Hand-over after the visit, for the design office.

The buyer is a model-aircraft brand that sells online to pilots of gliders and small fixed-wing models. They want a 12 mm wide digital micro servo for flaps and ailerons in thin wings, 10,000 a year.

Their returns are mostly gears stripped in hard landings and leads pulled out of the case. They repair returned servos, so the gears must be changeable with a screwdriver and no soldering. The servo ships in a small box and must work after 1 m drops. The lead must hold against a 20 N tug.

Fixed by their wing frames and radio gear:
- Frame opening 23.3 x 12.3 mm. Tabs lie in a 33 mm long recess, held by M2 screws on 28.2 x 7.4 mm.
- From the face the tabs sit on, there is 20 mm down to the lower skin and 15 mm up to the upper one, horn screw included.
- The lead leaves near the bottom of one short end, with 8 mm free behind it.
- Horns have the 25-tooth, 5 mm servo spline and an M2.5 screw.
- The receiver takes a three-way JR plug, good for 3 A. It gives 4.8 to 8.4 V and pulses centred on 1520 µs, at up to 333 Hz.

Performance at 8.4 V:
- 0.88 N m at stall, for a second at most.
- 0.2 N m lasting, which is a 20 N pushrod on a 10 mm horn.
- 600° per second unloaded.
- 50° each way on command.
- No more than 1° of free play at the horn, or the surface flutters.

Mass: 25 g at most with its lead, without a horn. The wing is dry but holds balsa and foam dust; nobody expects it to survive water.

On our side: we machine small precision metal parts and assemble by hand. We own no hobs for fine gear teeth, so don't count on cutting them here.

# The design

**What the wing leaves us**

The frame fixes a case of 23 x 12 mm, and the skins leave 35 mm of height. A stall of 0.88 N m puts 88 N on a 10 mm horn, and the lasting load is 20 N. 600° per second is 100 rpm. The load cases are a one-second stall, the lasting load, running into an end stop, a hard landing, a dropped parcel and a pulled lead.

**Getting 0.88 N m out of a 12 mm case**

1. **The motor stands upright.** I choose a bought coreless motor, 12 mm across and 15 mm long: 22,500 rpm and 6.8 mN m at stall on 8.4 V. Lying down, its shaft would stand at right angles to the output, and the train would need a crown or bevel gear to turn the corner. A brushless motor needs six switches and rotor sensing on a board of only 10.5 x 9.4 mm; this one needs four. It draws 1.95 A at stall, within the plug's 3 A.

2. **Five gear stages, 222:1.** The pairs are 9:22, 9:45, 15:50, 18:35 and 10:28. Speed is 22,500 / 222 = 101 rpm, or 608° per second. Stall torque is 6.8 mN m x 222 x 0.6 efficiency = 0.9 N m. Four equal stages would need 3.86:1 each. On the 6.65 mm centres used here that gives a pinion of 1.37 mm pitch radius, smaller than the 1.5 mm bore radius of the second gear, which runs on the output shaft.

3. **The train folds back on itself.** In a row, the five centre distances add up to 28.5 mm, longer than the case. So the second gear runs on the output shaft's stem, and the first gear on the third gear's shaft. The input gear has its own fixed pin beside the motor axis. The wheels lie 0.2 mm apart in height.

4. **Steel teeth.** The last mesh carries 0.88 N m / 4.9 mm = 180 N. Over its 2.6 mm face and 0.35 module that is 198 N/mm², before any factor for tooth shape. Acetal breaks at about 65 N/mm². All gears are 16MnCr5, case-hardened. The two slow meshes have 25° teeth, which are thicker at the root. With no hobs here, the gears are metal injection moulded, wheel and pinion in one piece, with a full radius in each root.

**Holding the shafts without play**

5. **Two ball bearings on the output.** A bronze bush would add its running play to the horn's. The bearings are 8.3 mm apart, centre to centre. At stall the upper one takes up to 88 x 13.7 / 8.3 from a pushrod level with the top of the shaft plus 198 x 5.8 / 8.3 from the teeth, about 280 N. It is an MR85, 8 mm across. Its top reaches 0.25 mm into the 9.2 mm boss, which leaves it a 0.6 mm wall there. The lower one is an MR72.

6. **Bronze bushes for the third gear.** Its 1.475 mm upper pivot sees about 130 N at stall over 1.4 mm of length, or 63 MPa, which phosphor bronze, yielding at about 300 MPa, takes for a second. Play is 0.015 mm as fitted.

**Knowing the angle, and stopping past it**

7. **A potentiometer on the output axis.** It has a hollow shaft, keyed on a flat of the output stem, so it reads the horn and not the motor. A magnetic sensor there would sit 4.9 mm from the motor's can and would have to be proved against its stray field. The track covers 220°.

8. **Solid stops at 70° each way.** The back of the output wheel is cut away round a rib in the gear cover. At stall the rib takes 0.88 N m / 4.42 mm = 199 N over 0.55 x 2.4 mm, or 151 MPa. 6061-T6 yields at about 275 MPa.

**A motor as wide as its case**

9. **Three milled aluminium parts.** The 12.02 mm motor bore is wider than the 12 mm case, so the side walls would run out to nothing. A 3.2 mm window on each side removes that feather edge and leaves 0.21 mm at its rim. The wall at the motor end is 0.34 mm. Moulded plastic would hardly fill such walls or stiffen them. The three parts come to an estimated 7.4 g; in steel they would weigh 21 g and break the mass limit. The case also carries off the motor's heat.

10. **Four M1.4 x 22 screws through the whole stack.** They run from the underside into 4.2 mm of thread in the gear cover, and their holes clear the motor bore by 0.42 mm. Locking patches keep them tight in the post. A spigot on the middle case, 0.02 mm clear all round, lines the upper axle seats up with the lower.

**Keeping the lead in**

11. **A grommet with two flanges.** It is trapped in a notch at the lower seam, with one flange inside the 0.6 mm wall and one outside. Its slot is 0.9 mm high for 1.1 mm cores, so it grips them.

12. **The board lies under the potentiometer**, against a ledge in the middle case, held by silicone that peels off. Motor wires and lead are soldered to it. The three sensor wires have a service loop, so the board can lie outside the case for soldering. A 0.25 mm PET film keeps the motor's tags off the bottom cover.

**Making, at 10,000 a year**

- Case parts: milled from 6061-T6 and anodised. The seats for the gear axles on one part are cut in one clamping.
- Gears: moulded. Running bores are drilled and broached after moulding, then the gears are hardened. The second gear's bore and the shaft journals are ground.
- Gear pin: 100Cr6, turned, hardened through and ground.
- Bushes: phosphor bronze, turned and broached. Pressing in closes their bores by about 0.01 mm, and the pivots are ground to suit.
- Grommet: moulded TPE. Insulator: die-cut film. Board: four-layer FR4, 0.8 mm.
- Bought: motor, potentiometer, bearings, screws, plug.

**Assembly**

1. Lay the gear cover boss down; press in the upper bearing, upper bush and pin.
2. Fit the output, third, second, first and input gears in that order, greasing each. The last three go onto axles that already stand.
3. Press the lower bearing and lower bush into the middle case and lower it over the shafts.
4. Bond the pinion to the motor in a jig, then the motor into its bore.
5. Wire the potentiometer, push it onto the stem and drive its two screws.
6. Thread the lead through the grommet, solder the board outside the case, then seat both.
7. Close the bottom cover with its film and drive the four screws. Calibrate and fit the horn screw.

To change gears, take off the horn and the four case screws. The cover lifts off the shaft, because the spline is ground to 4.98 mm and passes the 5 mm bearing. Nothing is unsoldered.

**Check against the brief**

- Frame: met for case and tabs. 23 x 12 mm in 23.3 x 12.3 mm, tabs 32 mm long in 33 mm, 2.5 mm holes on 28.2 x 7.4 mm. Missed for getting the grommet through the opening: with the lead end first, it is 23.7 mm from the top of its flange to the far bottom corner, against 23.3 mm, so the rubber has to give. That is too much to ask of it, and the frame's thickness makes it worse. The grommet must be sunk into the end of the case, above a groove that takes the folded lead, so that nothing stands out on the way through; this costs room under the board.
- Height: met. 19.6 of 20 mm below the tabs' seat, and 13.1 of 15 mm above it with the screw on the bare shaft. That leaves 1.9 mm for the horn's own floor under the screw head.
- Room behind the lead end: met. The lead leaves 4.1 mm above the underside. The grommet takes 3.6 mm and leaves 4.4 mm for the lead to turn.
- Horn spline and screw, plug: met. 25 teeth at 4.98 mm, an M2.5 thread, a three-way JR plug rated 3 A.
- Mass: to be weighed. The pieces add up to an estimated 22 g, plus about 1 g of lead: 23 g, too near the 25 g limit for an estimate. The nominal 20 g in the model below has to be corrected.
- Stall torque: to be tested. It needs an efficiency of 0.58, and I expect 0.57 to 0.71 depending on the grease. The low end misses, and the faster winding has to make up for it.
- Speed: missed. 608° per second leaves 1% for friction. Five greased stages take more, so the motor needs a faster winding, chosen once their drag is measured; it will draw more at stall.
- Lasting torque: to be tested in a closed wing. 0.43 A through 4.3 Ω heats the winding by 0.8 W.
- Supply current: met at stall with the present winding, 1.95 A; to be checked again with the faster one. Reversing at full speed can draw up to twice that for a moment, more than the plug's 3 A. The controller must therefore reverse at half voltage until the horn has stopped: (8.4 + 4.2) / 4.3 = 2.9 A with the present winding, at some cost in response. Reversing current, response to the pulses and running from 4.8 V, which leaves the 3.3 V regulator 1.5 V: to be tested.
- Travel: met, 50° each way with 20° to spare before each stop.
- Free play: to be tested. The last mesh alone gives 0.03 / 4.9 mm = 0.35°, and I estimate 0.85° in all.
- Gear change: needs only a screwdriver for the five gears above the motor. Whether the sensor stands having the output stem pulled out of its tight bore is to be tested. Missed for the motor pinion, which is bonded to its shaft and changes only with the motor. The 0.8 mm shaft is too thin for a screw, so the buyer is to be asked whether motor, pinion and the middle case they are bonded into may be one spare, already wired to its own sensor, board and lead, so that a screwdriver is enough.
- Hard landings, 1 m drops, running into a stop at full speed, 20 N on the lead: to be tested. First the torque of a landing and of the stop's impact has to be worked out against the teeth; if they can't bear it, the train needs a slipping clutch. If the cores slide in the grommet below 20 N, they need a clamp inside the case.
- Dust: to be tested. The seams have no gaskets and the motor shows through the windows; if dust reaches the gears, both need sealing.
- Volume: milling three case parts is not costed.

The weak spots come from my own choices and stay open. At stall the upper bearing is loaded to more than twice its static rating, and tooth roots to an estimated 970 MPa, so neither is shown to last. The bearing's races can dent at the first stall: it must give way to one rated for 280 N, for which the boss has no room yet, or to a bronze bush whose play fits within the 1°. How many stalls the moulded teeth stand has to be worked out. A jammed flap would keep 16 W in the winding, amid balsa and foam that can catch fire, so once the motor has drawn more than the current of the lasting load for one second, the controller must hold it to that current, and the heat to 0.8 W, until it needs less. The board has no current measurement for this yet. A horn that merely rests keeps its full torque for the next move. This is to be tested with the horn jammed. The sunk grommet and the faster winding are not in the model below yet. Both hold up its release, and so do the upper bearing, the current limit and the buyer's answer on the motor pinion. Nothing in the train slips to spare the teeth in a crash.

design.py (build123d, millimetres) builds the pieces and their assembly, and ends with product, the parts list, where each made piece names the folder of its shop programs. Its other words: bodies: what moves as one, the first standing still; joins: how the copies of a body hold; joints: a tree, each at 0 in the pose drawn; couples: gears, screws, belts and cables; cables: drawn only; order: each copy with the way it comes from, and how far; show: about six seconds of the product at work; yearly: how many are made in a year; spec: the ratings, loads, sizes and flows of such a product; drives: what moves each axis; tools: tool points with their payload. Part 1 of 2:

FILE: design.py
"""Digital micro servo, 12 mm wide: aluminium case, coreless motor, five steel spur stages of 222:1, potentiometer feedback."""

from collections import namedtuple
from math import acos, atan2, cos, degrees, pi, radians, sin, sqrt, tan

from build123d import *


# Case: three parts, stacked
CASE_L, CASE_W, CASE_R = 23, 12, 0.8
BOTTOM_H, MIDDLE_H, COVER_H = 5.2, 13.5, 7.7
MIDDLE_Z = BOTTOM_H
COVER_Z = MIDDLE_Z + MIDDLE_H
WINDOW_W, WINDOW_FOOT_Z, WINDOW_TOP_Z = 3.2, 2.55, 17.7
LEAD_IN = 0.15  # chamfer on seats and spigots
EDGE_BREAK = 0.1
FLOAT = 0.03  # end float at a thrust face
COVER_FLOAT = 0.07  # over the third and input gears, whose upper thrust faces are held by the cover
STACK_PLAY = 0.15  # over the length of a bought unit or the board

# The upright axes: output, third gear and motor on the centre plane, the gear pin beside the motor
OUTPUT_X, MOTOR_X = -5.75, 5.15
MAIN_CENTRES, PIN_CENTRES, MOTOR_CENTRES = 6.65, 5.4, 3.1  # output to third gear, third gear to pin, pin to motor
THIRD_X = OUTPUT_X + MAIN_CENTRES
PIN_BEARING = acos((PIN_CENTRES ** 2 + (MOTOR_X - THIRD_X) ** 2 - MOTOR_CENTRES ** 2) / (2 * PIN_CENTRES * (MOTOR_X - THIRD_X)))
PIN_X, PIN_Y = THIRD_X + PIN_CENTRES * cos(PIN_BEARING), PIN_CENTRES * sin(PIN_BEARING)
FIRST_TO_PIN, MOTOR_TO_PIN = degrees(PIN_BEARING), degrees(atan2(PIN_Y, PIN_X - MOTOR_X))

# Case screws, M1.4 x 0.3
SCREW_D, SCREW_PITCH, SCREW_CLEAR = 1.4, 0.3, 1.5
SCREW_L = 22
SCREW_HEAD_D, SCREW_HEAD_H = 2, 0.9
SCREW_INSET = 1.1
SCREW_X, SCREW_Y = CASE_L / 2 - SCREW_INSET, CASE_W / 2 - SCREW_INSET
SCREW_PLACES = [(sx * SCREW_X, sy * SCREW_Y) for sx, sy in ((-1, -1), (1, -1), (1, 1), (-1, 1))]
SCREW_TAPPED = 4.8
SCREW_DRILLED = 5.6
RECESS_H = 0.9

# Coreless motor, 12 x 15
MOTOR_D, MOTOR_L, MOTOR_EDGE_R = 12, 15, 0.7
MOTOR_Z = 17.5  # its front face
MOTOR_CAP_H, MOTOR_KEY_W, MOTOR_KEY_H, MOTOR_KEY_SUNK = 0.9, 1.2, 0.7, 0.4
MOTOR_HEEL_D, MOTOR_HEEL_H = 8, 0.2  # the brush holder's boss, within the length
MOTOR_CAN_L = MOTOR_L - MOTOR_HEEL_H - MOTOR_CAP_H
MOTOR_NOSE_D, MOTOR_NOSE_H = 4, 0.3
MOTOR_SHAFT_D, MOTOR_SHAFT_L, MOTOR_FLAT = 0.8, 1.05, 0.3  # the length is +0.15 -0.2 and ends under the first wheel; the flat from the axis
MOTOR_TAG_Y, MOTOR_TAG_H = 3, 1.1
MOTOR_BORE = MOTOR_D + 0.02  # the can is 12 +0 -0.1; room for the retaining compound

# Gears: involute, pinions shifted out, with one full radius in each root
Gear = namedtuple("Gear", "module teeth shift addendum depth angle backlash")
PINION_ADDENDUM, WHEEL_ADDENDUM, FLANK_DEPTH = 0.9, 0.95, 0.85  # in modules
FIRST_FLANK_DEPTH, SECOND_FLANK_DEPTH = 0.95, 0.9  # deeper on these two pinions, so that the tips of their wheels clear the round roots


def involute(angle):
    return tan(angle) - angle


def stage(module, pinion_teeth, wheel_teeth, centres, shift, angle, backlash, pinion_depth=FLANK_DEPTH):
    """Pinion and wheel of one mesh; the wheel takes the shift that the centres leave."""
    teeth, rack = pinion_teeth + wheel_teeth, radians(angle)
    working = acos(module * teeth / 2 * cos(rack) / centres)
    both = (involute(working) - involute(rack)) * teeth / (2 * tan(rack))
    return Gear(module, pinion_teeth, shift, PINION_ADDENDUM, pinion_depth, rack, backlash), Gear(module, wheel_teeth, both - shift, WHEEL_ADDENDUM, FLANK_DEPTH, rack, backlash)


# The two slow meshes have the stronger 25 degree teeth; the backlash of the last includes room for the output gear's nickel
MOTOR_PINION, INPUT_WHEEL = stage(0.2, 9, 22, MOTOR_CENTRES, 0.45, 20, 0.03)
INPUT_PINION, FIRST_WHEEL = stage(0.2, 9, 45, PIN_CENTRES, 0.45, 20, 0.03)
FIRST_PINION, SECOND_WHEEL = stage(0.2, 15, 50, MAIN_CENTRES, 0.7, 20, 0.02, FIRST_FLANK_DEPTH)
SECOND_PINION, THIRD_WHEEL = stage(0.25, 18, 35, MAIN_CENTRES, 0.45, 25, 0.025, SECOND_FLANK_DEPTH)
THIRD_PINION, OUTPUT_WHEEL = stage(0.35, 10, 28, MAIN_CENTRES, 0.25, 25, 0.03)
INPUT_FACE, FIRST_FACE, SECOND_FACE, THIRD_FACE, OUTPUT_FACE = 0.5, 0.5, 0.7, 1.25, 2.6
WHEEL_GAP = 0.2  # between one wheel and the next above it; the end floats take 0.13 of it at most
PINION_H, PINION_PLAY = 0.8, 0.03  # room for the retaining compound
PINION_LIFT = 0.05  # over the motor's nose; a jig sets the pinion from the motor's face, with the shaft drawn out
PINION_BORE = MOTOR_SHAFT_D + PINION_PLAY
INPUT_HUB_D, SECOND_HUB_D = 1.6, 3.8

# Running fits, all greased; every journal is ground
CLOSE_PLAY = 0.015  # in the bronze bushes as fitted, and in the ground bore of the second gear
BUSH_CLOSURE = 0.01  # the press fit narrows the bore of a bush by this much
FAST_PLAY = 0.03  # in the broached bores of the input and first gears
INPUT_BORE, FIRST_BORE, SECOND_BORE = 0.8, 1.7, 3
ROOT_R = 0.15  # where a journal meets its wheel
FINE_EDGE = 0.05  # chamfers and radii beside narrow thrust faces

# Gear deck, with a well for the input wheel and the motor pinion
DECK_Z, WELL_Z, WELL_R = 18.6, 18, 2.5
SPIGOT_H, SPIGOT_W, SPIGOT_PLAY = 0.6, 0.5, 0.02

# Bronze bushes of the third gear: bore, seat, outside, length in the seat
Bush = namedtuple("Bush", "bore seat outside length")
UPPER_BUSH, LOWER_BUSH = Bush(1.5, 2.6, 2.63, 1.7), Bush(1.2, 2, 2.02, 1.05)  # the upper seat is milled, the lower reamed
UPPER_BUSH_PROUD = 0.1  # keeps the pinion off the ceiling
FLANGE_D, FLANGE_H = 2.8, 0.2  # of the lower bush; the first and third gears each rest on it

# Levels of the train, from the deck up
FIRST_Z = DECK_Z + FLANGE_H + FLOAT
INPUT_Z = FIRST_Z - WHEEL_GAP - INPUT_FACE
SECOND_Z = FIRST_Z + FIRST_FACE + WHEEL_GAP
THIRD_Z = SECOND_Z + SECOND_FACE + WHEEL_GAP
OUTPUT_Z = THIRD_Z + THIRD_FACE + WHEEL_GAP
CEILING_Z = 24.65
INPUT_H = SECOND_Z - COVER_FLOAT - INPUT_Z
INPUT_HUB_H = INPUT_Z - FLOAT - WELL_Z
FIRST_H = THIRD_Z - FLOAT - FIRST_Z
SECOND_H = OUTPUT_Z - FLOAT - SECOND_Z
SECOND_HUB_H = SECOND_Z - FLOAT - DECK_Z
THIRD_H = CEILING_Z - UPPER_BUSH_PROUD - COVER_FLOAT - THIRD_Z
PINION_Z = MOTOR_Z + MOTOR_NOSE_H + PINION_LIFT

# The third gear is solid, on its own shaft: a pivot at each end, and the axle of the first gear
THIRD_TOP_D, THIRD_TOP_L = UPPER_BUSH.bore - BUSH_CLOSURE - CLOSE_PLAY, 1.7
THIRD_FOOT_D, THIRD_FOOT_L = LOWER_BUSH.bore - BUSH_CLOSURE - CLOSE_PLAY, 1.2
THIRD_AXLE_D, THIRD_AXLE_L = FIRST_BORE - FAST_PLAY, THIRD_Z - FIRST_Z

# Gear pin: pressed into the cover up to its collar; it carries the input gear, and its tip stands in the floor of the well
PIN_SEAT_D, PIN_FOOT_L, PIN_SEAT_DEPTH = 2, 2.3, 3.1
PIN_FOOT_D = PIN_SEAT_D + 0.02
PIN_COLLAR_D, PIN_COLLAR_H = 2.6, 0.2
STEP_Z = OUTPUT_Z + PIN_COLLAR_H  # in the cover: the pin's seat and the stop begin here
PIN_SHANK_D, PIN_SHANK_L = 1.4, STEP_Z - SECOND_Z
PIN_D, PIN_L = INPUT_BORE - FAST_PLAY, 4.5

# Ball bearings: bore, outside, width, outside of the inner ring
Bearing = namedtuple("Bearing", "bore outside width land")
UPPER_BEARING = Bearing(5, 8, 2, 5.8)  # MR85, the largest that the boss takes
LOWER_BEARING = Bearing(2, 7, 2.5, 3.85)  # MR72
UPPER_BEARING_Z = CEILING_Z
LOWER_BEARING_Z = DECK_Z - LOWER_BEARING.width
UPPER_SEAT_D, LOWER_SEAT_D = UPPER_BEARING.outside - 0.01, LOWER_BEARING.outside - 0.01  # N7
UPPER_JOURNAL_D, LOWER_JOURNAL_D = UPPER_BEARING.bore - 0.005, LOWER_BEARING.bore - 0.005  # g5, pushed in by hand

# Output gear; its spline is the 25-tooth 5 mm servo spline, ground over the tips so that the upper bearing passes
SPLINE_TEETH, SPLINE_D, SPLINE_ROOT_D, SPLINE_ANGLE, SPLINE_ROOT_W = 25, 4.98, 4.5, 60, 0.08
SPLINE_TOP_Z, SPLINE_L, SPLINE_CHAMFER = 31, 4.1, 0.3
OUTPUT_H = SPLINE_TOP_Z - OUTPUT_Z
SHOULDER_D = 5.7
SHOULDER_H = UPPER_BEARING_Z - 2 * FLOAT - OUTPUT_Z
STEM_L, STEM_FLAT_L = 9.1, 3
AXLE_D, AXLE_L = SECOND_BORE - CLOSE_PLAY, OUTPUT_Z - DECK_Z  # the stem where the second gear runs on it
FLAT_OFFSET = 0.5  # the flat that keys the potentiometer, from the axis
NOTCH_HALF_ANGLE, NOTCH_R, LAND_R = 84, 3.6, 4.7  # the wheel's back is cut away round the stop
TRAVEL = 50  # commanded, each way
STOP_TRAVEL = 70
HORN_THREAD, HORN_PITCH, HORN_TAPPED, HORN_DRILLED = 2.5, 0.45, 4.8, 5.7
HORN_HEAD_D, HORN_HEAD_H, HORN_SCREW_L = 4.5, 1.7, 4

# Gear cover
TOP_CHAMFER, END_BEVEL = 0.25, 0.7
BOSS_D, BOSS_H, SHAFT_HOLE = 9.2, 0.7, 5.4
RIB_W, RIB_H, RIB_END_X, RIB_BLEND_R, RIB_CORNER_R = 4.6, 0.55, 8.3, 5, 0.7
TAB_SPAN, TAB_T, TAB_RISE = 32, 1.3, 0.9
TAB_HOLE_D, TAB_HOLE_X, TAB_HOLE_Y, TAB_SLOT_W = 2.5, 14.1, 3.7, 2
TAB_HOLES = [(sx * TAB_HOLE_X, sy * TAB_HOLE_Y) for sx, sy in ((-1, -1), (1, -1), (1, 1), (-1, 1))]
GEAR_ROOM_R = 5.3
STOP_R, STOP_END_R, STOP_CUTTER_D = 4.15, 4.7, 1.5  # the stop's flanks are flat between these radii
STOP_HALF_ANGLE = NOTCH_HALF_ANGLE - STOP_TRAVEL
UPPER_ROOM_X = -1.5  # centre of the room's round end above the step
RELIEF_D, RELIEF_H = 6.6, 0.1  # clears the inner ring
WELL_RELIEF_H = 0.3  # clears the input wheel
ROOF_T, ROOF_POCKET_D, ROOF_POCKET_X, ROOF_POCKET_Y = 0.9, 5.5, 6.9, -1.7  # lightening pocket over the motor

# Electronics bay
WALL, BAY_END_X, BAY_CORNER, BAY_R = 0.6, -1.2, 2.7, 1.3
BAY_TOP_Z, LEDGE_W = 15, 0.4
BOARD_Z, BOARD_T, BOARD_PLAY = 6.55, 0.8, 0.15
LEDGE_Z = BOARD_Z + BOARD_T
LEDGE_GAP_H = 1.5  # the ledge is cut back this high over the board's wire pads and its regulator
REGULATOR_X, REGULATOR_GAP_L = -5.9, 2
LIP_W, LIP_PLAY, LIP_END_X = 0.5, 0.03, -2.8
LIP_H = BOARD_Z - STACK_PLAY - BOTTOM_H
FLOOR_T = 0.7
FILM_T, FILM_INSET = 0.25, 0.25
SENSOR_HOLE = 4.5

# Potentiometer with a hollow shaft, which the flatted stem of the output gear runs through
POT_D, POT_H, POT_COLLAR_H, POT_PLAY = 8, 2.4, 0.5, 0.05
POT_TAG_PITCH, POT_TAG_X, POT_TAG_H = 1.3, 3.4, 0.8
POT_SHAFT_D, POT_GRIP = 3.4, 0.03  # the shaft's bore is this much tight on the stem, so that the key has no play
POT_SCREW_X, POT_SCREW_Y, POT_SCREW_L = 2.8, 3.7, 5  # from the output axis
POT_SCREW_PLACES = [(OUTPUT_X + POT_SCREW_X, side * POT_SCREW_Y) for side in (-1, 1)]
POT_LUG_R = BAY_R

# Wire holes of the board
LEAD_PADS = [(-2.35, k * 1.5) for k in (-1, 0, 1)]  # signal, supply, ground
MOTOR_PADS = [(-2.45, k * 3.6) for k in (-1, 1)]
POT_PADS = [(-9.7, k * POT_TAG_PITCH) for k in (-1, 0, 1)]
LEAD_HOLE, WIRE_HOLE = 0.7, 0.5

# Grommet and lead
CORE_D = 1.1
GROMMET_Z, GROMMET_SLOT_H = 4.1, 0.9  # the slot squeezes the cores by a fifth
GROMMET_FLANGE = (1.9, 5.6, 3.6)  # length, width, height
GROMMET_NOSE = (1.7, 4.6, 3)
GROMMET_R, GROMMET_EDGE_R = 0.7, 0.25
GROMMET_SEAM_W, GROMMET_SEAM_H = 0.2, 0.04  # the parting line along each side
NECK_L, NECK_W, NECK_H = WALL, 4.5, 2 * (BOTTOM_H - GROMMET_Z)
CATCH_L, CATCH_W, CATCH_H, CATCH_R = 1.2, 6.8, 0.8, 0.8  # the inner flange: thickness, width, height over and under the neck, corners
CATCH_TOP_W, CATCH_PLAY = 4.3, 0.05  # its width behind the wall of the middle case
GROMMET_TIP_X = -CASE_L / 2 - GROMMET_FLANGE[0] - GROMMET_NOSE[0]

# Plug: three-way JR servo socket for 0.64 square pins
PLUG_L, PLUG_W, PLUG_T, PLUG_PITCH, PLUG_PIN = 14, 7.7, 2.5, 2.54, 0.64
PLUG_HEEL_L, PLUG_HEEL_T = 4.8, 0.25
PLUG_WINDOW_X, PLUG_WINDOW_L, PLUG_FINGER_L, PLUG_FINGER_W, PLUG_SKIN = 6.4, 4, 2, 1.6, 0.4
PLUG_STEP_X, PLUG_STEP_H = 5.4, 0.08  # the fingers and their roots lie below the top face
PLUG_CELL, PLUG_FRONT_T = 1.7, 0.6
CONTACT_X, CONTACT_W = 2.5, 1.6
PLUG_YAW, PLUG_PITCH_UP, PLUG_ROLL = -48, 2, 27
PLUG_PLACE = Pos(27.6, -4.0, PLUG_W / 2 * sin(radians(PLUG_ROLL)) + PLUG_HEEL_T * cos(radians(PLUG_ROLL))) * Rot(Z=PLUG_YAW) * Rot(Y=-PLUG_PITCH_UP) * Rot(X=PLUG_ROLL)

UP = (Align.CENTER, Align.CENTER, Align.MIN)
DOWN = (Align.CENTER, Align.CENTER, Align.MAX)


def level(z):
    return Plane.XY.offset(z)


def rim(part, z, radius):
    """The round edges of that radius at height z."""
    return [e for e in part.edges().filter_by(GeomType.CIRCLE) if abs(e.radius - radius) < 1e-4 and abs(e.arc_center.Z - z) < 1e-4]


# Outlines

def gear_outline(gear, turn=0):
    """Involute teeth with round roots; the first tooth points along x, turned by that many degrees."""
    pitch_r = gear.module * gear.teeth / 2
    base_r = pitch_r * cos(gear.angle)
    tip_r = pitch_r + gear.module * (gear.addendum + gear.shift)
    foot_r = pitch_r - gear.module * (gear.depth - gear.shift)
    thickness = gear.module * (pi / 2 + 2 * gear.shift * tan(gear.angle)) - gear.backlash / 2
    start_r = max(base_r, foot_r)

    def pressure(r):
        return acos(min(base_r / r, 1))

    def half_angle(r):
        return thickness / (2 * pitch_r) + involute(gear.angle) - involute(pressure(r))

    def flank(r, middle, side):
        return r * cos(middle + side * half_angle(r)), r * sin(middle + side * half_angle(r))

    radii = [start_r + (tip_r - start_r) * (k / 4) ** 1.5 for k in range(5)]
    step, lean = 2 * pi / gear.teeth, half_angle(foot_r) - pressure(foot_r)
    with BuildLine() as tooth:
        for side in (-1, 1):
            Spline(*[flank(r, 0, side) for r in radii])
            if foot_r < base_r:
                Line(flank(foot_r, 0, side), flank(base_r, 0, side))
        ThreePointArc(flank(tip_r, 0, -1), (tip_r, 0), flank(tip_r, 0, 1))
        TangentArc(flank(foot_r, 0, 1), flank(foot_r, step, -1), tangent=(-cos(lean), -sin(lean)))
    with BuildSketch() as outline:
        make_face([place * edge for place in PolarLocations(0, gear.teeth, turn).local_locations for edge in tooth.edges()])
    return outline.sketch


def pinion_outline(gear, toward):
    """A pinion that shows a gap in that direction, where its wheel shows a tooth."""
    return gear_outline(gear, toward + 180 / gear.teeth)


def corner_at(sketch, r, z):
    return sketch.vertices().sort_by_distance((r, z, 0))[0]


def sector(radius, half_angle):
    """A sector about the origin that opens toward -x."""
    x, y = -radius * cos(radians(half_angle)), radius * sin(radians(half_angle))
    with BuildSketch() as outline:
        with BuildLine():
            Polyline((x, y), (0, 0), (x, -y))
            ThreePointArc((x, -y), (-radius, 0), (x, y))
        make_face()
    return outline.sketch


def flatted(diameter, flat):
    """A circle with one flat, that far from its centre on the +y side."""
    with BuildSketch() as outline:
        Circle(diameter / 2)
        with Locations((0, flat)):
            Rectangle(diameter, diameter, align=(Align.CENTER, Align.MIN), mode=Mode.SUBTRACT)
    return outline.sketch


def case_outline(length=CASE_L):
    with BuildSketch() as outline:
        RectangleRounded(length, CASE_W, CASE_R)
    return outline.sketch


def gear_room_outline(inset=0, start_x=OUTPUT_X, end_x=MOTOR_X):
    with BuildSketch() as outline:
        SlotCenterPoint(((start_x + end_x) / 2, 0), (end_x, 0), 2 * (GEAR_ROOM_R - inset))
    return outline.sketch


def beside_stop(along, side, off=STOP_CUTTER_D / 2):
    """The point that far out along one flank of the stop, and that far off it."""
    a = radians(STOP_HALF_ANGLE)
    return OUTPUT_X - along * cos(a) + off * sin(a), side * (along * sin(a) + off * cos(a))


def upper_room_outline():
    """The gear room beside the output wheel: the stop stands in from the end wall, with a relief at each of its roots."""
    with BuildSketch() as outline:
        add(gear_room_outline(end_x=UPPER_ROOM_X))
        with Locations((OUTPUT_X, 0)):
            add(sector(CASE_W, STOP_HALF_ANGLE + degrees(STOP_CUTTER_D / 2 / STOP_END_R)), mode=Mode.SUBTRACT)
            Circle(STOP_R)
        for side in (-1, 1):
            SlotCenterPoint(beside_stop(STOP_R, side), beside_stop(STOP_END_R, side), STOP_CUTTER_D)
    return outline.sketch


def output_wheel_outline():
    """A toothed sector; a land behind the last tooth at each end meets the stop."""
    teeth = gear_outline(OUTPUT_WHEEL)
    with BuildSketch() as outline:
        add(teeth)
        add(sector(LAND_R, NOTCH_HALF_ANGLE + 180 / OUTPUT_WHEEL.teeth))
        add(sector(GEAR_ROOM_R, NOTCH_HALF_ANGLE), mode=Mode.SUBTRACT)
        Circle(NOTCH_R)
    return outline.sketch


def rib_outline():
    with BuildSketch() as outline:
        with Locations((OUTPUT_X, 0)):
            Circle(BOSS_D / 2)
            Rectangle(RIB_END_X - OUTPUT_X, RIB_W, align=(Align.MIN, Align.CENTER))
        fillet([v for v in outline.vertices() if v.X < 0 and abs(abs(v.Y) - RIB_W / 2) < 1e-4], RIB_BLEND_R)
        fillet(outline.vertices().group_by(Axis.X)[-1], RIB_CORNER_R)
    return outline.sketch


def bay_outline(inset=0, end_x=None):
    """The electronics bay, with its corners cut back round the case screws."""
    x, y = -CASE_L / 2 + WALL + inset, CASE_W / 2 - WALL - inset
    end_x = BAY_END_X - inset if end_x is None else end_x
    corner = BAY_CORNER - inset * (2 - sqrt(2))
    with BuildSketch() as outline:
        Polygon((end_x, -y), (end_x, y), (x + corner, y), (x, y - corner), (x, corner - y), (x + corner, -y), align=None)
        fillet(outline.vertices(), BAY_R)
    return outline.sketch


def ledge_gap_outline():
    """The bay just over the board: no ledge stands beside the pads of lead and motor, or beside the regulator."""
    with BuildSketch() as outline:
        add(bay_outline(LEDGE_W, BAY_END_X))
        with Locations((REGULATOR_X, CASE_W / 2 - WALL - BAY_R)):
            SlotCenterToCenter(REGULATOR_GAP_L, 2 * BAY_R)
    return outline.sketch


def tray_outline(inset=0):
    """The pocket of the bottom cover: the bay inside the lip, run on under the motor."""
    radius = CASE_W / 2 - WALL - LIP_W - inset
    with BuildSketch() as outline:
        add(bay_outline(LIP_W + inset, CASE_L))
        with Locations((MOTOR_X, 0)):
            Rectangle(CASE_L, CASE_W, align=(Align.MIN, Align.CENTER), mode=Mode.SUBTRACT)
            Circle(radius)
    return outline.sketch


def lip_outline():
    with BuildSketch() as outline:
        add(bay_outline(LIP_PLAY))
        with Locations((LIP_END_X, 0)):
            Rectangle(CASE_L, CASE_W, align=(Align.MIN, Align.CENTER), mode=Mode.SUBTRACT)
    return outline.sketch


def catch_outline(length, play=0):
    """The grommet's inner flange from above, from the inner face of the case's wall on."""
    with BuildSketch() as outline:
        Rectangle(length, CATCH_W + 2 * play, align=(Align.MIN, Align.CENTER))
        fillet(outline.vertices().group_by(Axis.X)[0], CATCH_R)
    return outline.sketch


def cross_recess(span, depth):
    """The cross recess of a screw head, from z = 0 down."""
    with BuildPart() as recess:
        with BuildSketch():
            Rectangle(span, span / 4)
            Rectangle(span / 4, span)
            Rectangle(span / 2, span / 2, rotation=45)
        extrude(amount=-depth)
        Cone(span / 6, span / 2, depth, align=DOWN, mode=Mode.INTERSECT)
    return recess.part


# Made pieces

def make_gear_cover():
    """Origin: the middle of the seam face."""
    step, ceiling, seat = STEP_Z - COVER_Z, CEILING_Z - COVER_Z, UPPER_BEARING_Z - COVER_Z
    with BuildPart() as tabs:
        with BuildSketch(level(TAB_RISE)):
            add(case_outline(TAB_SPAN))
            with Locations(*TAB_HOLES):
                Circle(TAB_HOLE_D / 2, mode=Mode.SUBTRACT)
            with GridLocations(TAB_SPAN, 0, 2, 1):
                SlotCenterToCenter(TAB_SPAN - 2 * TAB_HOLE_X, TAB_SLOT_W, mode=Mode.SUBTRACT)
        extrude(amount=TAB_T)
        chamfer(tabs.edges().group_by(Axis.Z)[-1], EDGE_BREAK)
    with BuildPart() as rib:
        with BuildSketch(level(COVER_H)):
            add(rib_outline())
        extrude(amount=RIB_H)
        chamfer(rib.edges().group_by(Axis.Z)[-1], EDGE_BREAK)
        with Locations((OUTPUT_X, 0, COVER_H + RIB_H)):
            Cone(BOSS_D / 2 - EDGE_BREAK, BOSS_D / 2 - EDGE_BREAK - (BOSS_H - RIB_H), BOSS_H - RIB_H, align=UP)
    with BuildPart() as cover:
        extrude(case_outline(), COVER_H)
        chamfer(cover.edges().group_by(Axis.Z)[-1], TOP_CHAMFER)
        with BuildSketch(Plane.XZ):
            Polygon((CASE_L / 2 - END_BEVEL, COVER_H), (CASE_L / 2, COVER_H - END_BEVEL), (CASE_L / 2, COVER_H), align=None)
        extrude(amount=CASE_W / 2, both=True, mode=Mode.SUBTRACT)
        add([tabs.part, rib.part])
        extrude(gear_room_outline(), step, mode=Mode.SUBTRACT)
        chamfer(cover.faces().sort_by(Axis.Z)[0].inner_wires()[0].edges(), LEAD_IN)
        extrude(upper_room_outline(), ceiling, dir=(0, 0, 1), mode=Mode.SUBTRACT)
        with Locations((OUTPUT_X, 0, 0)):
            Cylinder(UPPER_SEAT_D / 2, seat + UPPER_BEARING.width, align=UP, mode=Mode.SUBTRACT)
            Cylinder(RELIEF_D / 2, seat + UPPER_BEARING.width + RELIEF_H, align=UP, mode=Mode.SUBTRACT)
            Cylinder(SHAFT_HOLE / 2, COVER_H + BOSS_H, align=UP, mode=Mode.SUBTRACT)
        with Locations((THIRD_X, 0, ceiling)):
            Cylinder(UPPER_BUSH.seat / 2, UPPER_BUSH.length, align=UP, mode=Mode.SUBTRACT)
        with Locations((PIN_X, PIN_Y, 0)):
            Cylinder(WELL_R, WELL_RELIEF_H, align=UP, mode=Mode.SUBTRACT)
            Cylinder(PIN_SEAT_D / 2, step + PIN_SEAT_DEPTH, align=UP, mode=Mode.SUBTRACT)
        with Locations((ROOF_POCKET_X, ROOF_POCKET_Y, 0)):
            Cylinder(ROOF_POCKET_D / 2, COVER_H - ROOF_T, align=UP, mode=Mode.SUBTRACT)
        chamfer(rim(cover, ceiling, UPPER_SEAT_D / 2) + rim(cover, ceiling, UPPER_BUSH.seat / 2) + rim(cover, step, PIN_SEAT_D / 2), EDGE_BREAK)
        with Locations(*SCREW_PLACES):
            Cylinder(SCREW_D / 2, SCREW_TAPPED, align=UP, mode=Mode.SUBTRACT)
            Cylinder((SCREW_D - SCREW_PITCH) / 2, SCREW_DRILLED, align=UP, mode=Mode.SUBTRACT)
    return cover.part


def make_middle_case():
    """Origin: the middle of the lower seam face."""
    well, deck, top = WELL_Z - MIDDLE_Z, DECK_Z - MIDDLE_Z, MIDDLE_H + SPIGOT_H
    with BuildPart() as case:
        extrude(case_outline(), MIDDLE_H)
        extrude(gear_room_outline(SPIGOT_PLAY), top)
        chamfer(case.edges().group_by(Axis.Z)[-1], LEAD_IN)
        with BuildSketch(level(deck)):
            add(gear_room_outline(SPIGOT_W))
        extrude(amount=top - deck, mode=Mode.SUBTRACT)
        with Locations((PIN_X, PIN_Y, well)):
            Cylinder(WELL_R, top - well, align=UP, mode=Mode.SUBTRACT)
            Hole(INPUT_BORE / 2, WELL_Z - MOTOR_Z + INPUT_BORE)
        with Locations((MOTOR_X, 0, 0)):
            Cylinder(MOTOR_BORE / 2, MOTOR_Z - MIDDLE_Z, align=UP, mode=Mode.SUBTRACT)
            Cylinder(MOTOR_NOSE_D / 2, top, align=UP, mode=Mode.SUBTRACT)
        with BuildSketch():
            with Locations((MOTOR_X, 0)), GridLocations(0, CASE_W, 1, 2):
                RectangleRounded(WINDOW_W, WINDOW_W, BAY_R)
        extrude(amount=WINDOW_TOP_Z - MIDDLE_Z, mode=Mode.SUBTRACT)
        extrude(bay_outline(), LEDGE_Z - MIDDLE_Z, mode=Mode.SUBTRACT)
        extrude(ledge_gap_outline(), LEDGE_Z + LEDGE_GAP_H - MIDDLE_Z, dir=(0, 0, 1), mode=Mode.SUBTRACT)
        extrude(bay_outline(LEDGE_W), BAY_TOP_Z - MIDDLE_Z, mode=Mode.SUBTRACT)
        with Locations((OUTPUT_X, 0, deck)):
            CounterBoreHole(SENSOR_HOLE / 2, LOWER_SEAT_D / 2, LOWER_BEARING.width)
        with Locations((THIRD_X, 0, deck)):
            Hole(LOWER_BUSH.seat / 2, DECK_Z - MOTOR_Z + LOWER_BUSH.seat)
        with Locations(*[(x, y, deck) for x, y in POT_SCREW_PLACES]):
            Hole(SCREW_D / 2, DECK_Z - BAY_TOP_Z)
        chamfer(rim(case, deck, LOWER_SEAT_D / 2) + rim(case, BAY_TOP_Z - MIDDLE_Z, SENSOR_HOLE / 2), LEAD_IN)
        chamfer(rim(case, deck, LOWER_BUSH.seat / 2), FINE_EDGE)
        chamfer(rim(case, well, INPUT_BORE / 2), EDGE_BREAK)
        with Locations(*SCREW_PLACES):
            Hole(SCREW_CLEAR / 2)
    return case.part


def make_bottom_cover():
    """Origin: the middle of the underside."""
    with BuildPart() as cover:
        extrude(case_outline(), BOTTOM_H)
        extrude(lip_outline(), BOTTOM_H + LIP_H)
        chamfer(cover.edges().group_by(Axis.Z)[-1], LEAD_IN)
        with BuildSketch(level(FLOOR_T)):
            add(tray_outline())
        extrude(amount=BOTTOM_H + LIP_H, mode=Mode.SUBTRACT)
        with Locations((MOTOR_X, 0, WINDOW_FOOT_Z)):
            Cylinder(MOTOR_BORE / 2, BOTTOM_H, align=UP, mode=Mode.SUBTRACT)
            Box(WINDOW_W, CASE_W, BOTTOM_H, align=UP, mode=Mode.SUBTRACT)
        with Locations((-CASE_L / 2, 0, BOTTOM_H - NECK_H)):
            Box(4 * NECK_L, NECK_W, BOTTOM_H, align=UP, mode=Mode.SUBTRACT)
        with BuildSketch(level(BOTTOM_H - NECK_H - CATCH_H - CATCH_PLAY)):
            with Locations((NECK_L - CASE_L / 2, 0)):
                add(catch_outline(2 * CATCH_L, CATCH_PLAY))
        extrude(amount=BOTTOM_H, mode=Mode.SUBTRACT)
        with BuildSketch():
            with GridLocations(CASE_L, CASE_W, 2, 2):
                RectangleRounded(4 * SCREW_INSET, 4 * SCREW_INSET, SCREW_INSET)
        extrude(amount=RECESS_H, mode=Mode.SUBTRACT)
        with Locations(*SCREW_PLACES):
            Hole(SCREW_CLEAR / 2)
    return cover.part


def compound_gear(wheel_teeth, face, pinion_teeth, height, bore, lead_in, hub_d=0, hub_h=0):
    """A wheel with its pinion on top, in one piece. Origin: the wheel's underside."""
    with BuildPart() as gear:
        extrude(wheel_teeth, face, dir=(0, 0, 1))
        extrude(pinion_teeth, height, dir=(0, 0, 1))
        if hub_h:
            Cylinder(hub_d / 2, hub_h, align=DOWN)
        Hole(bore / 2)
        chamfer(rim(gear, height, bore / 2) + rim(gear, -hub_h, bore / 2), lead_in)
    return gear.part


# The shop has no hobs of these modules, so each gear is injection moulded in steel, in one piece
def make_input_gear():
    return compound_gear(gear_outline(INPUT_WHEEL, MOTOR_TO_PIN + 180), INPUT_FACE, pinion_outline(INPUT_PINION, FIRST_TO_PIN + 180), INPUT_H, INPUT_BORE, EDGE_BREAK, INPUT_HUB_D, INPUT_HUB_H)


def make_first_gear():
    return compound_gear(gear_outline(FIRST_WHEEL, FIRST_TO_PIN), FIRST_FACE, pinion_outline(FIRST_PINION, 180), FIRST_H, FIRST_BORE, LEAD_IN)


def make_second_gear():
    return compound_gear(gear_outline(SECOND_WHEEL), SECOND_FACE, pinion_outline(SECOND_PINION, 0), SECOND_H, SECOND_BORE, LEAD_IN, SECOND_HUB_D, SECOND_HUB_H)


def make_third_gear(stock=0):
    """Wheel, pinion and shaft in one; stock is left on the three rounds for grinding. Origin: the wheel's underside."""
    foot_r, axle_r, top_r = (d / 2 + stock for d in (THIRD_FOOT_D, THIRD_AXLE_D, THIRD_TOP_D))
    foot, top, core_r = -THIRD_AXLE_L - THIRD_FOOT_L, THIRD_H + THIRD_TOP_L, axle_r + 2 * ROOT_R
    wheel_teeth, pinion_teeth = gear_outline(THIRD_WHEEL, 180), pinion_outline(THIRD_PINION, 180)
    with BuildPart() as gear:
        with BuildSketch(Plane.XZ) as half:
            Polygon((0, foot), (foot_r, foot), (foot_r, -THIRD_AXLE_L), (axle_r, -THIRD_AXLE_L), (axle_r, 0), (core_r, 0), (core_r, THIRD_H), (top_r, THIRD_H), (top_r, top), (0, top), align=None)
            fillet([corner_at(half, axle_r, 0), corner_at(half, top_r, THIRD_H)], ROOT_R)
            fillet(corner_at(half, foot_r, -THIRD_AXLE_L), FINE_EDGE)
            chamfer(corner_at(half, axle_r, -THIRD_AXLE_L), FINE_EDGE)
            chamfer([corner_at(half, foot_r, foot), corner_at(half, top_r, top)], LEAD_IN)
        revolve(axis=Axis.Z)
        extrude(wheel_teeth, THIRD_FACE, dir=(0, 0, 1))
        extrude(pinion_teeth, THIRD_H, dir=(0, 0, 1))
    return gear.part


def pinion_bore_outline():
    return flatted(PINION_BORE, MOTOR_FLAT + PINION_PLAY / 2)


def make_motor_pinion():
    teeth, bore = pinion_outline(MOTOR_PINION, MOTOR_TO_PIN), pinion_bore_outline()
    with BuildPart() as pinion:
        extrude(teeth, PINION_H, dir=(0, 0, 1))
        extrude(bore, PINION_H, mode=Mode.SUBTRACT)
        Cone(PINION_BORE / 2 + FINE_EDGE, 0, PINION_BORE / 2 + FINE_EDGE, align=UP, mode=Mode.SUBTRACT)
    return pinion.part


def make_output_gear(stock=0, tapped=True):
    """Wheel, journal, spline and stepped stem in one; stock is left on the stem for grinding, and twice as much on the soft journal and spline. Origin: the wheel's underside."""
    spline_foot = OUTPUT_H - SPLINE_L
    stem_r, axle_r = LOWER_JOURNAL_D / 2 + stock, AXLE_D / 2 + stock
    journal_r, spline_r = UPPER_JOURNAL_D / 2 + 2 * stock, SPLINE_D / 2 + 2 * stock
    groove = spline_r - SPLINE_ROOT_D / 2 + FINE_EDGE
    flare = SPLINE_ROOT_W / 2 + groove * tan(radians(SPLINE_ANGLE / 2))
    teeth = output_wheel_outline()
    with BuildPart() as gear:
        with BuildSketch(Plane.XZ) as half:
            Polygon((0, -STEM_L), (stem_r, -STEM_L), (stem_r, -AXLE_L), (axle_r, -AXLE_L), (axle_r, 0), (SHOULDER_D / 2, 0), (SHOULDER_D / 2, SHOULDER_H), (journal_r, SHOULDER_H),
                    (journal_r, spline_foot - LEAD_IN), (spline_r, spline_foot - EDGE_BREAK), (spline_r, OUTPUT_H), (0, OUTPUT_H), align=None)
            fillet(corner_at(half, axle_r, 0), ROOT_R)
            fillet(corner_at(half, stem_r, -AXLE_L), EDGE_BREAK)
            chamfer(corner_at(half, axle_r, -AXLE_L), FINE_EDGE)
            chamfer([corner_at(half, stem_r, -STEM_L), corner_at(half, spline_r, OUTPUT_H)], SPLINE_CHAMFER)
        revolve(axis=Axis.Z)
        with BuildSketch(level(spline_foot)):
            with PolarLocations(SPLINE_ROOT_D / 2, SPLINE_TEETH):
                Polygon((0, -SPLINE_ROOT_W / 2), (groove, -flare), (groove, flare), (0, SPLINE_ROOT_W / 2), align=None)
        extrude(amount=SPLINE_L, mode=Mode.SUBTRACT)
        with BuildSketch(Plane.YZ):
            flat, flat_top = FLAT_OFFSET + stock, STEM_FLAT_L - STEM_L
            Polygon((flat - LEAD_IN, -STEM_L), (2 * stem_r, -STEM_L), (2 * stem_r, flat_top), (flat, flat_top), (flat, 2 * LEAD_IN - STEM_L), align=None)
        extrude(amount=stem_r, both=True, mode=Mode.SUBTRACT)
        extrude(teeth, OUTPUT_FACE, dir=(0, 0, 1))
        if tapped:
            with Locations((0, 0, OUTPUT_H)):
                Hole(HORN_THREAD / 2, HORN_TAPPED)
                Hole((HORN_THREAD - HORN_PITCH) / 2, HORN_DRILLED)
    return gear.part


def make_gear_pin():
    """Origin: the face of the collar that seats on the cover; the tip points along z."""
    with BuildPart() as pin:
        Cylinder(PIN_FOOT_D / 2, PIN_FOOT_L, align=DOWN)
        Cylinder(PIN_COLLAR_D / 2, PIN_COLLAR_H, align=UP)
        Cylinder(PIN_SHANK_D / 2, PIN_SHANK_L, align=UP)
        Cylinder(PIN_D / 2, PIN_L, align=UP)
        chamfer(rim(pin, PIN_L, PIN_D / 2) + rim(pin, -PIN_FOOT_L, PIN_FOOT_D / 2), LEAD_IN)
    return pin.part


def make_upper_bush():
    """Origin: the end that seats in the cover; the thrust face is on top."""
    length, outer_r = UPPER_BUSH.length + UPPER_BUSH_PROUD, UPPER_BUSH.outside / 2
    with BuildPart() as bush:
        Cylinder(outer_r, length, align=UP)
        Hole(UPPER_BUSH.bore / 2)
        chamfer(rim(bush, 0, outer_r) + rim(bush, length, UPPER_BUSH.bore / 2), EDGE_BREAK)
    return bush.part


def make_lower_bush():
    """Origin: the underside of the flange."""
    outer_r = LOWER_BUSH.outside / 2
    with BuildPart() as bush:
        Cylinder(outer_r, LOWER_BUSH.length, align=DOWN)
        Cylinder(FLANGE_D / 2, FLANGE_H, align=UP)
        Hole(LOWER_BUSH.bore / 2)
        chamfer(rim(bush, -LOWER_BUSH.length, outer_r) + rim(bush, FLANGE_H, LOWER_BUSH.bore / 2), FINE_EDGE)
    return bush.part


def make_grommet(bored=True):
    """Origin: the lead's axis in the outer face of the case."""
    flange_l, flange_w, flange_h = GROMMET_FLANGE
    nose_l, nose_w, nose_h = GROMMET_NOSE
    inward, outward = (Align.MIN, Align.CENTER, Align.CENTER), (Align.MAX, Align.CENTER, Align.CENTER)
    catch = catch_outline(CATCH_L)
    with BuildPart() as grommet:
        with BuildSketch(Plane.YZ):
            RectangleRounded(flange_w, flange_h, GROMMET_R)
        extrude(amount=-flange_l)
        fillet(grommet.edges().group_by(Axis.X)[0] + grommet.edges().group_by(Axis.X)[-1], GROMMET_EDGE_R)
        with BuildSketch(Plane.YZ):
            RectangleRounded(nose_w, nose_h, GROMMET_R)
        extrude(amount=-flange_l - nose_l)
        fillet(grommet.edges().group_by(Axis.X)[0], GROMMET_EDGE_R)
        with Locations((-GROMMET_EDGE_R, 0, 0)):
            for length, width in ((flange_l, flange_w), (flange_l + nose_l, nose_w)):
                Box(length - 2 * GROMMET_EDGE_R, width + 2 * GROMMET_SEAM_H, GROMMET_SEAM_W, align=outward)
        Box(NECK_L, NECK_W, NECK_H, align=inward)
        with BuildSketch(level(NECK_H / 2)):
            with Locations((NECK_L, 0)):
                add(catch)
        extrude(amount=-NECK_H - CATCH_H)
        with Locations((NECK_L, 0, 0)):
            Box(CATCH_L, CATCH_TOP_W, NECK_H + 2 * CATCH_H, align=inward)
        if bored:
            with BuildSketch(Plane.YZ):
                SlotOverall(3 * CORE_D, GROMMET_SLOT_H)
            extrude(amount=flange_l + nose_l, both=True, mode=Mode.SUBTRACT)
    return grommet.part


def make_control_board():
    """The bare board. Origin: its underside, on the case's upright centre line."""
    with BuildPart() as board:
        extrude(bay_outline(BOARD_PLAY), BOARD_T)
        with Locations(*LEAD_PADS):
            Hole(LEAD_HOLE / 2)
        with Locations(*MOTOR_PADS, *POT_PADS):
            Hole(WIRE_HOLE / 2)
    return board.part


def make_insulator():
    with BuildPart() as film:
        extrude(tray_outline(FILM_INSET), FILM_T)
    return film.part


# Bought pieces

def make_motor_can():
    """Shell, bearing tube and inner magnet. Origin: the front face."""
    shell, tube_r, magnet_r, magnet_l = 0.6, 1.4, 4.2, 10.5
    length = MOTOR_CAN_L
    with BuildPart() as can:
        Cylinder(MOTOR_D / 2, length, align=DOWN)
        fillet(can.edges().group_by(Axis.Z)[-1], MOTOR_EDGE_R)
        Cylinder(MOTOR_NOSE_D / 2 - 0.01, MOTOR_NOSE_H, align=UP)
        chamfer(can.edges().group_by(Axis.Z)[-1], EDGE_BREAK)
        with Locations((0, 0, -shell)):
            Cylinder(MOTOR_D / 2 - shell, length, align=DOWN, mode=Mode.SUBTRACT)
            Cylinder(tube_r, 1, align=DOWN)
        with Locations((0, 0, -shell - 0.5)):
            Cylinder(magnet_r, magnet_l, align=DOWN)
        with Locations((0, -MOTOR_D / 2, -length)):
            Box(MOTOR_KEY_W, 3 * shell, MOTOR_KEY_H, align=UP, mode=Mode.SUBTRACT)
        Hole(MOTOR_SHAFT_D / 2 + 0.015)
    return can.part


def make_motor_end_cap():
    """Brush cap with its key, the staking groove outside it, and two solder tags. Origin: the motor's front face."""
    with BuildPart() as cap:
        with BuildSketch(level(-MOTOR_CAN_L)):
            Circle(MOTOR_D / 2)
            with Locations((0, 0.6 - MOTOR_D / 2)):
                Rectangle(MOTOR_KEY_W, MOTOR_D, align=(Align.CENTER, Align.MAX), mode=Mode.INTERSECT)
        extrude(amount=MOTOR_KEY_H)
        with Locations((0, 0, -MOTOR_CAN_L)):
            Cylinder(MOTOR_D / 2, MOTOR_CAP_H, align=DOWN)
        with Locations((0, -MOTOR_D / 2, -MOTOR_CAN_L)):
            Box(MOTOR_KEY_W, 2 * MOTOR_KEY_SUNK, 2 * MOTOR_CAP_H, mode=Mode.SUBTRACT)
        with Locations((0, 0, -MOTOR_L)):
            Cylinder(MOTOR_HEEL_D / 2, MOTOR_HEEL_H, align=UP)
            with GridLocations(0, 2 * MOTOR_TAG_Y, 1, 2):
                Box(0.3, 1, MOTOR_TAG_H, align=DOWN)
    return cap.part


def make_motor_rotor():
    """Shaft, commutator and hollow winding. Origin: the motor's front face."""
    foot, disc, rim_z, inner_r, outer_r = FINE_EDGE - MOTOR_CAN_L, -12, -1.2, 4.4, 5.1
    with BuildPart() as rotor:
        with BuildSketch(Plane.XZ):
            Polygon((0, foot), (1, foot), (1, disc - 0.7), (outer_r, disc - 0.7), (outer_r, rim_z), (inner_r, rim_z), (inner_r, disc),
                    (MOTOR_SHAFT_D / 2, disc), (MOTOR_SHAFT_D / 2, MOTOR_SHAFT_L), (0, MOTOR_SHAFT_L), align=None)
        revolve(axis=Axis.Z)
        chamfer(rotor.edges().group_by(Axis.Z)[-1], FINE_EDGE)
        with Locations((0, MOTOR_FLAT, MOTOR_SHAFT_L)):
            Box(MOTOR_SHAFT_D, MOTOR_SHAFT_D, MOTOR_SHAFT_L - MOTOR_NOSE_H, align=(Align.CENTER, Align.MIN, Align.MAX), mode=Mode.SUBTRACT)
    return rotor.part


def make_inner_ring(bearing):
    with BuildPart() as ring:
        Cylinder(bearing.land / 2, bearing.width, align=UP)
        Hole(bearing.bore / 2)
        chamfer(rim(ring, 0, bearing.bore / 2) + rim(ring, bearing.width, bearing.bore / 2), EDGE_BREAK)
    return ring.part


def make_outer_ring(bearing):
    with BuildPart() as ring:
        Cylinder(bearing.outside / 2, bearing.width, align=UP)
        chamfer(ring.edges().filter_by(GeomType.CIRCLE), EDGE_BREAK)
        with Locations((0, 0, 0), (0, 0, bearing.width)):
            Cylinder((bearing.outside + bearing.bore - bearing.land) / 2, 0.4, mode=Mode.SUBTRACT)
        Hole(bearing.land / 2 + 0.03)
    return ring.part


def make_potentiometer_body():
    """Origin: the mounting face. The collar centres it, and a screw goes through each end of the lug."""
    with BuildPart() as body:
        with BuildSketch():
            Circle(POT_D / 2)
            with Locations((POT_SCREW_X, 0)):
                SlotCenterToCenter(2 * POT_SCREW_Y, 2 * (POT_LUG_R - POT_PLAY), rotation=90)
                with GridLocations(0, 2 * POT_SCREW_Y, 1, 2):
                    Circle(SCREW_CLEAR / 2, mode=Mode.SUBTRACT)
        extrude(amount=-POT_H)
        Cylinder(SENSOR_HOLE / 2 - 0.02, POT_COLLAR_H, align=UP)
        chamfer(body.edges().group_by(Axis.Z)[-1], LEAD_IN)
        with Locations(*[(POT_TAG_X, y, -POT_H) for _, y in POT_PADS]):
            Box(0.2, 0.7, POT_TAG_H, align=DOWN)
        Hole(POT_SHAFT_D / 2 + 0.02)
    return body.part

def make_potentiometer_shaft():
    """The hollow shaft that carries the wiper. Origin: the mounting face."""
    bore = flatted(LOWER_BEARING.bore - POT_GRIP, FLAT_OFFSET - POT_GRIP / 2)
    with BuildPart() as shaft:
        with BuildSketch(level(POT_COLLAR_H)):
            Circle(POT_SHAFT_D / 2)
            add(bore, mode=Mode.SUBTRACT)
        extrude(amount=-POT_COLLAR_H - POT_H)
        chamfer(shaft.faces().sort_by(Axis.Z)[-1].inner_wires()[0].edges(), LEAD_IN)
    return shaft.part


def pan_head_screw(d, length, head_d, head_h):
    """Origin: the underside of the head."""
    crown = head_h * 0.25
    with BuildPart() as screw:
        with BuildSketch(Plane.XZ) as half:
            with BuildLine():
                Polyline((0, head_h), (0, -length), (d * 0.38, -length), (d / 2, d * 0.12 - length), (d / 2, 0), (head_d / 2, 0), (head_d * 0.47, head_h - crown))
                RadiusArc((head_d * 0.47, head_h - crown), (0, head_h), -((head_d * 0.47) ** 2 + crown ** 2) / (2 * crown))
            make_face()
            fillet(half.vertices().sort_by(Axis.X)[-2:], head_h * 0.15)
        revolve(axis=Axis.Z)
        with Locations((0, 0, head_h)):
            add(cross_recess(head_d * 0.6, head_h * 0.8), mode=Mode.SUBTRACT)
    return screw.part


def make_case_screw():
    return pan_head_screw(SCREW_D, SCREW_L, SCREW_HEAD_D, SCREW_HEAD_H)


def make_potentiometer_screw():
    return pan_head_screw(SCREW_D, POT_SCREW_L, SCREW_HEAD_D, SCREW_HEAD_H)


def make_horn_screw():
    return pan_head_screw(HORN_THREAD, HORN_SCREW_L, HORN_HEAD_D, HORN_HEAD_H)


def make_plug_housing():
    """Origin: the middle of the lower edge at the wire end."""
    along = (Align.MIN, Align.CENTER, Align.CENTER)
    with BuildPart() as housing:
        Box(PLUG_L, PLUG_W, PLUG_T, align=(Align.MIN, Align.CENTER, Align.MIN))
        chamfer(housing.edges().group_by(Axis.X)[-1], LEAD_IN)
        Box(PLUG_HEEL_L, PLUG_W, PLUG_HEEL_T, align=(Align.MIN, Align.CENTER, Align.MAX))
        with Locations((PLUG_WINDOW_X, 0, PLUG_T)):
            Box(PLUG_WINDOW_L, PLUG_W, PLUG_SKIN, align=(Align.MIN, Align.CENTER, Align.MAX), mode=Mode.SUBTRACT)
            with GridLocations(0, PLUG_PITCH, 1, 3):
                Box(PLUG_FINGER_L, PLUG_FINGER_W, PLUG_SKIN, align=(Align.MIN, Align.CENTER, Align.MAX))
        with Locations((PLUG_STEP_X, 0, PLUG_T)):
            Box(PLUG_WINDOW_X + PLUG_FINGER_L - PLUG_STEP_X, PLUG_W, PLUG_STEP_H, align=(Align.MIN, Align.CENTER, Align.MAX), mode=Mode.SUBTRACT)
        with Locations((0, 0, PLUG_T / 2)):
            with GridLocations(0, PLUG_PITCH, 1, 3):
                Box(PLUG_L - PLUG_FRONT_T, PLUG_CELL, PLUG_CELL, align=along, mode=Mode.SUBTRACT)
                Box(PLUG_L, 1, 1, align=along, mode=Mode.SUBTRACT)
        chamfer([e for w in housing.faces().sort_by(Axis.X)[-1].inner_wires() for e in w.edges()], 0.3)
    return housing.part


def make_plug_contact():
    """Crimp barrel, latch shoulder and socket. Origin: its axis at the wire end of the housing."""
    along = (Align.MIN, Align.CENTER, Align.CENTER)
    latch_x, tip_x = PLUG_WINDOW_X + PLUG_FINGER_L, PLUG_L - PLUG_FRONT_T
    with BuildPart() as contact:
        with BuildSketch(Plane.YZ.offset(CONTACT_X)):
            Circle(CONTACT_W / 2 - LEAD_IN)
        extrude(amount=tip_x - CONTACT_X)
        with BuildSketch(Plane.YZ.offset(latch_x)):
            with Locations((0, EDGE_BREAK)):
                RectangleRounded(CONTACT_W, PLUG_CELL + 2 * EDGE_BREAK, 0.4)
        extrude(amount=1.1)
        with BuildSketch(Plane.YZ.offset(PLUG_WINDOW_X + PLUG_WINDOW_L)):
            RectangleRounded(CONTACT_W, CONTACT_W, 0.3)
        extrude(amount=tip_x - PLUG_WINDOW_X - PLUG_WINDOW_L)
        with Locations((latch_x, 0, PLUG_CELL / 2 + EDGE_BREAK)):
            Box(1.1, LEAD_IN, 0.4, align=along, mode=Mode.SUBTRACT)
        with Locations((latch_x, 0, 0)):
            Box(PLUG_L, PLUG_PIN, PLUG_PIN, align=along, mode=Mode.SUBTRACT)
    return contact.part


# Wiring

def unit(v):
    return [round(c, 3) for c in Vector(v).normalized()]


def wire(d, finish, *stations):
    return {"d": d, "finish": finish, "through": [["case", [round(c, 2) for c in Vector(p)], unit(way)] for p, way in stations]}


# The loop of the flat lead: its middle core, and the way across it toward the signal core
LEAD_LOOP = [((-22, 2.6, 4), (-0.4, -1, 0)), ((-29, 7.5, 4.9), (-0.1, -0.8, 0.7)), ((-32.3, 11.4, 8), (0.3, -0.6, 0.8)), ((-35.3, 15.6, 12.6), (0.5, -0.8, 0.6)),
             ((-35.8, 18.3, 18.5), (0.2, -1, 0.2)), ((-33.8, 18.9, 22.2), (-0.4, -1, 0.2)), ((-28.7, 18.3, 23.6), (-0.3, -0.7, 0.6)), ((-21, 17.4, 20.6), (0.1, -0.4, 1)),
             ((-11, 16, 14.8), (0.3, -0.1, 1)), ((3.5, 12.5, 7.8), (0.4, 0.3, 1))]
LEAD_FAN = [((18, 5.2, 4.6), (0.4, 0.7, 0.9), 2.4)]  # the ground core parts first, by this much


def lead_core(k, finish):
    """From the board through the grommet and round the loop to the plug; k is 1 for signal, 0 for supply, -1 for ground."""
    pad_x, pad_y = LEAD_PADS[1 - k]
    bend = 3.1 * CORE_D
    plug = Plane(PLUG_PLACE)
    places = [(GROMMET_TIP_X, 0, GROMMET_Z), *[p for p, _ in LEAD_LOOP], *[p for p, _, _ in LEAD_FAN], tuple(plug.from_local_coords((0, 0, PLUG_T / 2)))]
    loop = []
    for before, (place, across, *spread), after in zip(places, LEAD_LOOP + LEAD_FAN, places[2:]):
        way = ((Vector(after) - Vector(place)).normalized() + (Vector(place) - Vector(before)).normalized()).normalized()
        side = (Vector(across) - way * Vector(across).dot(way)).normalized()
        loop.append((Vector(place) + side * k * (spread[0] if spread and k < 0 else CORE_D), way))
    return wire(CORE_D, finish,
                ((pad_x, pad_y, BOARD_Z), (0, 0, -1)),
                ((pad_x - bend, (pad_y - k * CORE_D) / 2, BOARD_Z - bend), (-1, 0, 0)),
                ((-CASE_L / 2 + NECK_L + CATCH_L, -k * CORE_D, GROMMET_Z), (-1, 0, 0)),
                ((GROMMET_TIP_X, -k * CORE_D, GROMMET_Z), (-1, 0, 0)),
                *loop,
                (plug.from_local_coords((0, k * PLUG_PITCH, PLUG_T / 2)), plug.x_dir),
                (plug.from_local_coords((CONTACT_X, k * PLUG_PITCH, PLUG_T / 2)), plug.x_dir))


def motor_wire(side, finish):
    pad_x, pad_y = MOTOR_PADS[side > 0]
    low, bend = MOTOR_Z - MOTOR_L - 0.7, 3
    return wire(0.7, finish,
                ((MOTOR_X - 0.15, side * MOTOR_TAG_Y, low), (-1, 0, 0)),
                ((pad_x + bend, pad_y, low), (-1, 0, 0)),
                ((pad_x, pad_y, low + bend), (0, 0, 1)),
                ((pad_x, pad_y, BOARD_Z), (0, 0, 1)))


def sensor_wire(k, finish):
    """25 long, with a service loop between potentiometer and board: it lets the board lie outside the case for soldering."""
    pad_x, pad_y = POT_PADS[k]
    bend, shift = 1.6, POT_TAG_PITCH / 2
    high = BAY_TOP_Z - POT_H - POT_TAG_H / 2
    low, far_x, near_x = high - 2 * bend, OUTPUT_X - 0.8, OUTPUT_X + 1.2
    return wire(0.5, finish,
                ((OUTPUT_X + POT_TAG_X - 0.1, pad_y, high), (-1, 0, 0)),
                ((far_x, pad_y, high), (-1, 0, 0)),
                ((far_x - bend, pad_y, high - bend), (0, 0, -1)),
                ((far_x, pad_y + shift / 3, low), (1, 0.1, 0)),
                ((near_x, pad_y + 2 * shift / 3, low), (1, 0.1, 0)),
                ((near_x + bend, pad_y + shift, high - bend), (0, 0, 1)),
                ((near_x, pad_y + shift, high), (-1, 0, 0)),
                ((pad_x + bend, pad_y + shift, high), (-1, 0, 0)),
                ((pad_x, pad_y + shift, high - bend), (0, 0, -1)),
                ((pad_x, pad_y, LEDGE_Z), (0, 0, -1)))
